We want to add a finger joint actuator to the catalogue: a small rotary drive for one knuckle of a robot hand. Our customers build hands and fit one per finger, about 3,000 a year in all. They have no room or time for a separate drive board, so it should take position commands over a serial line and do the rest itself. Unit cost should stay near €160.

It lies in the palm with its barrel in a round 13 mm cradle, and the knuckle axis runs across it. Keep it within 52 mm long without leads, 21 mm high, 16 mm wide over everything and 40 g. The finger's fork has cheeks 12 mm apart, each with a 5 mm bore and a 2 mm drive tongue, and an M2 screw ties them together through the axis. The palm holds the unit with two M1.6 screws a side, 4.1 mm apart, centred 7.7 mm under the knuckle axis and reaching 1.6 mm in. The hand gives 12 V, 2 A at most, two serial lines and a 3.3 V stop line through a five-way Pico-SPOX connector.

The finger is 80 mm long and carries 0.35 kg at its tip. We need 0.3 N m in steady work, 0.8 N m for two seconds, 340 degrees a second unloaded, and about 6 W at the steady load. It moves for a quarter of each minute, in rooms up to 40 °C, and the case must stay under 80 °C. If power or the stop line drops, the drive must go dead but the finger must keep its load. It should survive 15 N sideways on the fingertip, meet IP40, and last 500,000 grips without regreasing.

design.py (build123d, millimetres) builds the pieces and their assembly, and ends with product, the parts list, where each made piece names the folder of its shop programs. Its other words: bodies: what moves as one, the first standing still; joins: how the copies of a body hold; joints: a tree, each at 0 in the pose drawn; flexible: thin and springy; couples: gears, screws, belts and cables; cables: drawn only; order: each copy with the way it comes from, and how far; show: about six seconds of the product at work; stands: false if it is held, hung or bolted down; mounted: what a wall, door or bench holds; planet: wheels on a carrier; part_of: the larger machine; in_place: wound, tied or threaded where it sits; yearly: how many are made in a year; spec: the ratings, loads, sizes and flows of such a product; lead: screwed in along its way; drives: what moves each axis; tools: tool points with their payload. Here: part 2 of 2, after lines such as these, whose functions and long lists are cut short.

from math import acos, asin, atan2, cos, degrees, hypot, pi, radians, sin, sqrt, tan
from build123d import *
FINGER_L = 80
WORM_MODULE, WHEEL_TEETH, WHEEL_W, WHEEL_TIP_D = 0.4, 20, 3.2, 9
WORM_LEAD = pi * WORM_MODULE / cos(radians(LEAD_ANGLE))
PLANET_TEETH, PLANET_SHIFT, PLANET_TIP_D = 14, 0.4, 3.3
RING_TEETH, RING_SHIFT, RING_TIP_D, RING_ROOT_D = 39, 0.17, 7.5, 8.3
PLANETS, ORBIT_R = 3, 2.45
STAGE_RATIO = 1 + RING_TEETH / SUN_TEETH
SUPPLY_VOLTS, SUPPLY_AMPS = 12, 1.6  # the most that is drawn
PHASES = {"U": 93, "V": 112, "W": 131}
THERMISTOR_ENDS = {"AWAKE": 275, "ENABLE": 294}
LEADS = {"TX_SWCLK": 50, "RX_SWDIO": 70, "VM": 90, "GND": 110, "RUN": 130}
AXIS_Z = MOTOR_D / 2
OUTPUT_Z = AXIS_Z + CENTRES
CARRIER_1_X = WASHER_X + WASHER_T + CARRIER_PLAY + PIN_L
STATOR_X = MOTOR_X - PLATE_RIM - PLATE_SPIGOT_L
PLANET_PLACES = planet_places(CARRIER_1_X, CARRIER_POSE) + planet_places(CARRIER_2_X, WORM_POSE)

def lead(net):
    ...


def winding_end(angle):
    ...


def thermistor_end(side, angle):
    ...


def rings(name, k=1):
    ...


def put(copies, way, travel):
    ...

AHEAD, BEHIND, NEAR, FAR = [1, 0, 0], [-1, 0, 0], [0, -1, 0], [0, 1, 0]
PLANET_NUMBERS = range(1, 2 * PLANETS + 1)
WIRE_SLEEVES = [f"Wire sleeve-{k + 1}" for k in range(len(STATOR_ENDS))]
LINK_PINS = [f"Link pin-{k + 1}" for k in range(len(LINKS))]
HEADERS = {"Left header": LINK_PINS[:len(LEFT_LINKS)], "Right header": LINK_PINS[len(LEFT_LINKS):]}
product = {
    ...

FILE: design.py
    "bodies": {
        "frame": [],
        "output": ["Output shaft-1"],
        "worm": ["Worm-1", "Second carrier-1", "Worm bearing inner-1", "Thrust bearing inner-1"],
        "carrier": ["First carrier-1"],
        "rotor": ["Rotor shaft-1", "Pinion-1", "Rotor magnet-1", "Balance ring-1", "Balance ring-2", "Motor bearing inner-1", "Motor bearing inner-2", "Sensor magnet-1"],
        **{f"planet {k}": [f"Planet-{k}"] for k in PLANET_NUMBERS},
    },
    "joins": [
        # Each weld is a pulsed laser seam without filler, 0.5 deep along the gearhead and 0.3 deep on cover and can
        ["Head cover-1", "Head housing-1", "weld"],
        ["Gearhead flange-1", "Head housing-1", "weld"],
        ["Ring gear-1", "Gearhead flange-1", "weld"],
        ["Front plate-1", "Ring gear-1", "weld"],
        ["Motor can-1", "Front plate-1", "weld"],
        ["Rear plate-1", "Motor can-1", "weld"],
        # These lie in retaining compound against a shoulder; the outer rings of the worm's bearing and the motor's rear one slide in their seats
        ["Thrust bearing outer-1", "Gearhead flange-1", "glue"],
        ["Thrust bearing inner-1", "Worm-1", "glue"],
        ["Motor bearing outer-1", "Front plate-1", "glue"],
        ["Worm bearing inner-1", "Worm-1", "press"],
        *[[f"Motor bearing inner-{k}", "Rotor shaft-1", "press"] for k in (1, 2)],
        # Each bush is pressed home on a sizing pin
        ["Nose bush-1", "Head housing-1", "press"],
        ["Output bush-1", "Head housing-1", "press"],
        ["Output bush-2", "Head cover-1", "press"],
        # Retaining compound; the flats carry the torque
        ["Second carrier-1", "Worm-1", "glue"],
        ["Pinion-1", "Rotor shaft-1", "glue"],
        # Epoxy
        ["Thermistor-1", "Stator winding-1", "glue"],
        ["Stator iron-1", "Motor can-1", "glue"],
        *[[copy, "Rotor shaft-1", "glue"] for copy in ("Rotor magnet-1", "Balance ring-1", "Balance ring-2", "Sensor magnet-1")],
        ["Sealing bead-1", "Ring gear-1", "glue"],
        *[[sleeve, "Rear plate-1", "glue"] for sleeve in WIRE_SLEEVES],
        ["Driver board-1", "Rear plate-1", "glue"],
        ["Cap-1", "Rear plate-1", "glue"],
        # With the cap warmed and slid back off the grommet, boards and leads are changed while the case stays shut
        ["Lead seal-1", "Cap-1", "press"],
        *[[f"{header}-1", pin, "overmould"] for header, pins in HEADERS.items() for pin in pins],
        *[[pin, board, "solder"] for pin in LINK_PINS for board in ("Driver board-1", "Control board-1")],
    ],
    "joints": [
        # The output turns all round; the finger that it carries has the stops
        {"name": "knuckle", "type": "hinge", "on": "frame", "moves": "output", "at": [0, 0, OUTPUT_Z], "axis": NEAR},
        {"name": "worm", "type": "hinge", "on": "frame", "moves": "worm", "at": [0, 0, AXIS_Z], "axis": AHEAD},
        {"name": "carrier", "type": "hinge", "on": "frame", "moves": "carrier", "at": [CARRIER_1_X, 0, AXIS_Z], "axis": AHEAD},
        {"name": "rotor", "type": "hinge", "on": "frame", "moves": "rotor", "at": [STATOR_X, 0, AXIS_Z], "axis": AHEAD},
        *[{"name": f"planet {k}", "type": "hinge", "on": "carrier" if k <= PLANETS else "worm", "moves": f"planet {k}",
           "at": list(place.position), "axis": AHEAD} for k, place in zip(PLANET_NUMBERS, PLANET_PLACES)],
    ],
    # Power runs from the rotor to the knuckle, and the worm can't be turned by its wheel; the couples are listed from the knuckle back
    "couples": [
        {"follows": "worm", "drive": "knuckle", "ratio": -WHEEL_TEETH, "between": ["Worm-1", "Output shaft-1"]},
        {"follows": "carrier", "drive": "worm", "ratio": STAGE_RATIO, "between": ["First carrier-1", "Planet-4"], "planet": True},
        {"follows": "rotor", "drive": "carrier", "ratio": STAGE_RATIO, "between": ["Pinion-1", "Planet-1"], "planet": True},
        *[{"follows": f"planet {k}", "drive": "carrier" if k <= PLANETS else "worm", "ratio": -RING_TEETH / PLANET_TEETH,
           "between": [f"Planet-{k}", "Ring gear-1"], "planet": True} for k in PLANET_NUMBERS],
    ],
    # 569 : 1 at 33% with a friction of 0.1 in worm and bushes: 0.3 N m takes 0.5 A (0.6 over the detent), 0.8 N m takes 1.3 A
    # With a friction of 0.17 they take 0.7 and 1.9 A; each unit's current limit is set to its 0.8 N m, at 2 A at most
    # Without current the worm locks at a friction over 0.09, and the rotor's detent holds the payload down to 0.02, so there is no brake
    # The speed is without load, and falls to about 280 degrees a second at 0.3 N m
    # Duty S3 25% of a minute: 3.6 W of loss in motion and 0.3 W at rest warm the case by 35 K; peak torque lasts 2 s, for 16 K more in the winding
    # The servo meets stops and objects at 90 degrees a second at most, where the rotor's inertia adds under 0.6 N m
    # The head has no room for a slip clutch: of a push on the fingertip the teeth bear 13 N unmarked, the bearings and bushes 20 N
    "drives": [{"joint": "knuckle", "by": ["Stator winding-1", "Rotor magnet-1"], "rated": 0.3, "peak": 0.8, "speed": 340, "brake": False}],
    # The payload hangs at the tip of the finger that the hand's maker fits to the shaft, not on the shaft itself
    "tools": [{"on": "Output shaft-1", "at": [FINGER_L, 0, OUTPUT_Z], "payload_kg": 0.35}],
    # VM: 12 V, 0.5 A rated and 1.6 A peak, from the hand's controller by the red and black leads, over the control board and link pins to the driver board
    # The boards have room for 10 uF on VM; the larger capacitor is that of the hand's controller
    # 3V3: 3.3 V, 20 mA, from the regulator on the control board, for its microcontroller and, by a link pin, the angle sensor
    # Motor: the DRV8311H bridge (5 A peak; a stall at full voltage draws 3.6) drives all three phases with sine waves, by the winding's ends through the rear plate
    # Encoder: the MT6701 under the driver board faces the sensor magnet, and gives the rotor's angle to 1.5 degrees from standstill, by a link pin to the ADC
    # Current sensors: the bridge's amplifiers on two phases, 0.25 V/A, by two link pins to the ADC
    # Commands and position: serial, by the yellow (RX) and blue (TX) leads, which are also the programming pins
    # Stop: the bridge is awake only while the hand's stop circuit feeds 3.3 V into the pale blue lead (RUN); a stop or a broken lead leaves it pulled down
    # Thermistor: on the winding, by two wires in series with RUN, so that it cuts the bridge by 130 C without firmware
    # The microcontroller reads a stop on RUN and a cut-out on the current sensors, and then drives nothing until it gets a new command
    # Heat: the link pins take the control board's to the driver board, and the thermal pad that of both to the rear plate and the case
    # With 0.2 W in the bridge and 20 mA on 3V3, the bridge runs 28 K over the case and the regulator 40 K
    # The leads are AWG 30, soldered in the control board and crimped in the plug
    "cables": [*[lead(net) for net in LEADS], *[winding_end(angle) for angle in PHASES.values()],
               *[thermistor_end(side, angle) for side, angle in zip((-1, 1), THERMISTOR_ENDS.values())]],
    "order": [
        {"group": "rotor", "steps": [
            {"put": ["Rotor shaft-1"]},
            put(["Rotor magnet-1"], BEHIND, 16),
            put(["Balance ring-1"], AHEAD, 7),
            put(["Balance ring-2"], BEHIND, 6),
            put(rings("Motor"), AHEAD, 6),
            put(rings("Motor", 2), BEHIND, 5),
            put(["Pinion-1"], AHEAD, 4),
            put(["Sensor magnet-1"], BEHIND, 3)]},
        # The rotor is spun on its bearings and balanced in two planes to ISO 21940 G6.3 (0.005 g mm), by milling up to 6 mg off each brass ring
        # Both magnets are then magnetised in one shot, so that their poles lie in line
        {"group": "stator", "steps": [{"put": ["Stator iron-1", "Stator winding-1"]}, put(["Thermistor-1"], BEHIND, 2)]},
        {"group": "rear plate", "steps": [{"put": ["Rear plate-1"]}, put(WIRE_SLEEVES, BEHIND, 4), put(["Wave washer-1"], AHEAD, 4)]},
        {"group": "motor", "steps": [
            {"put": ["Front plate-1"]},
            put(["Motor can-1"], BEHIND, 4),
            put(["@stator"], BEHIND, 17),
            put(["@rotor"], BEHIND, 22),
            put(["@rear plate"], BEHIND, 6)]},
        {"group": "flange", "steps": [{"put": ["Gearhead flange-1"]}, put(["Ring gear-1"], BEHIND, 3)]},
        {"group": "cover", "steps": [{"put": ["Head cover-1"]}, put(["Output bush-2"], FAR, 4)]},
        {"group": "worm", "steps": [{"put": ["Worm-1"]}, put(rings("Worm"), BEHIND, 9), put(rings("Thrust"), BEHIND, 7)]},
        *[{"group": header.lower(), "steps": [{"put": pins}, put([f"{header}-1"], BEHIND, 4)]} for header, pins in HEADERS.items()],
        {"group": "driver", "steps": [{"put": ["Driver board-1"]}, put(["@left header"], BEHIND, 3), put(["@right header"], BEHIND, 3)]},
        # Head and gearhead are greased for life as they go together, with a synthetic MoS2 gear grease, NLGI 2
        {"put": ["Head housing-1"]},
        put(["Pivot pad-1"], BEHIND, 15),
        put(["Nose bush-1"], BEHIND, 15),
        put(["Output bush-1"], NEAR, 12),
        put(["Output shaft-1"], NEAR, 15),
        put(["@cover"], NEAR, 6),
        {**put(["@worm"], BEHIND, 15), "lead": WORM_LEAD, "at": [0, 0, AXIS_Z]},
        put(["@flange"], BEHIND, 7),
        put(["Second carrier-1"], BEHIND, 9),
        # Each gear is turned to and fro until its chamfered teeth drop in; the motor creeps as it is offered up, and is welded once it runs freely
        put(["Planet-4", "Planet-5", "Planet-6"], BEHIND, 9),
        put(["First carrier-1"], BEHIND, 9),
        put(["Planet-1", "Planet-2", "Planet-3"], BEHIND, 5),
        put(["Thrust washer-1"], BEHIND, 3),
        put(["@motor"], BEHIND, 6),
        {"put": ["Sealing bead-1"], "in_place": "poured"},
        # The thermal pad clings to the rear plate; the driver board is held down on its seat until its glue has set
        put(["Thermal pad-1"], BEHIND, 4),
        # The stator's wires are soldered while the driver board lies open, the leads before the control board goes on; the cap is threaded over the leads before they get their plug
        put(["@driver"], BEHIND, 4),
        put(["Control board-1"], BEHIND, 3),
        put(["Lead seal-1"], BEHIND, 3),
        put(["Cap-1"], BEHIND, 8),
        put(["Plug-1"], BEHIND, 5),
        # Last, the unit is run in; it steps its field through a turn and stores the sensor's angle against the winding's, and its current limit is set
    ],
    "show": [{"move": {"knuckle": 90}, "seconds": 1}, {"move": {"knuckle": 0}, "seconds": 1},
             {"move": {"knuckle": 45}, "seconds": 0.5}, {"move": {"knuckle": 0}, "seconds": 0.5},
             {"move": {"knuckle": 45}, "seconds": 0.5}, {"move": {"knuckle": 0}, "seconds": 0.5},
             {"move": {"knuckle": 360}, "seconds": 2, "steady": True}],
    "spec": {
        "grams": 33,
        "volts": SUPPLY_VOLTS,
        "watts": 6,
        "loads": [{"joint": "knuckle", "newton_metres": 0.8}],
        "mates": [["Head housing-1", "M1.6"]],
    },
}
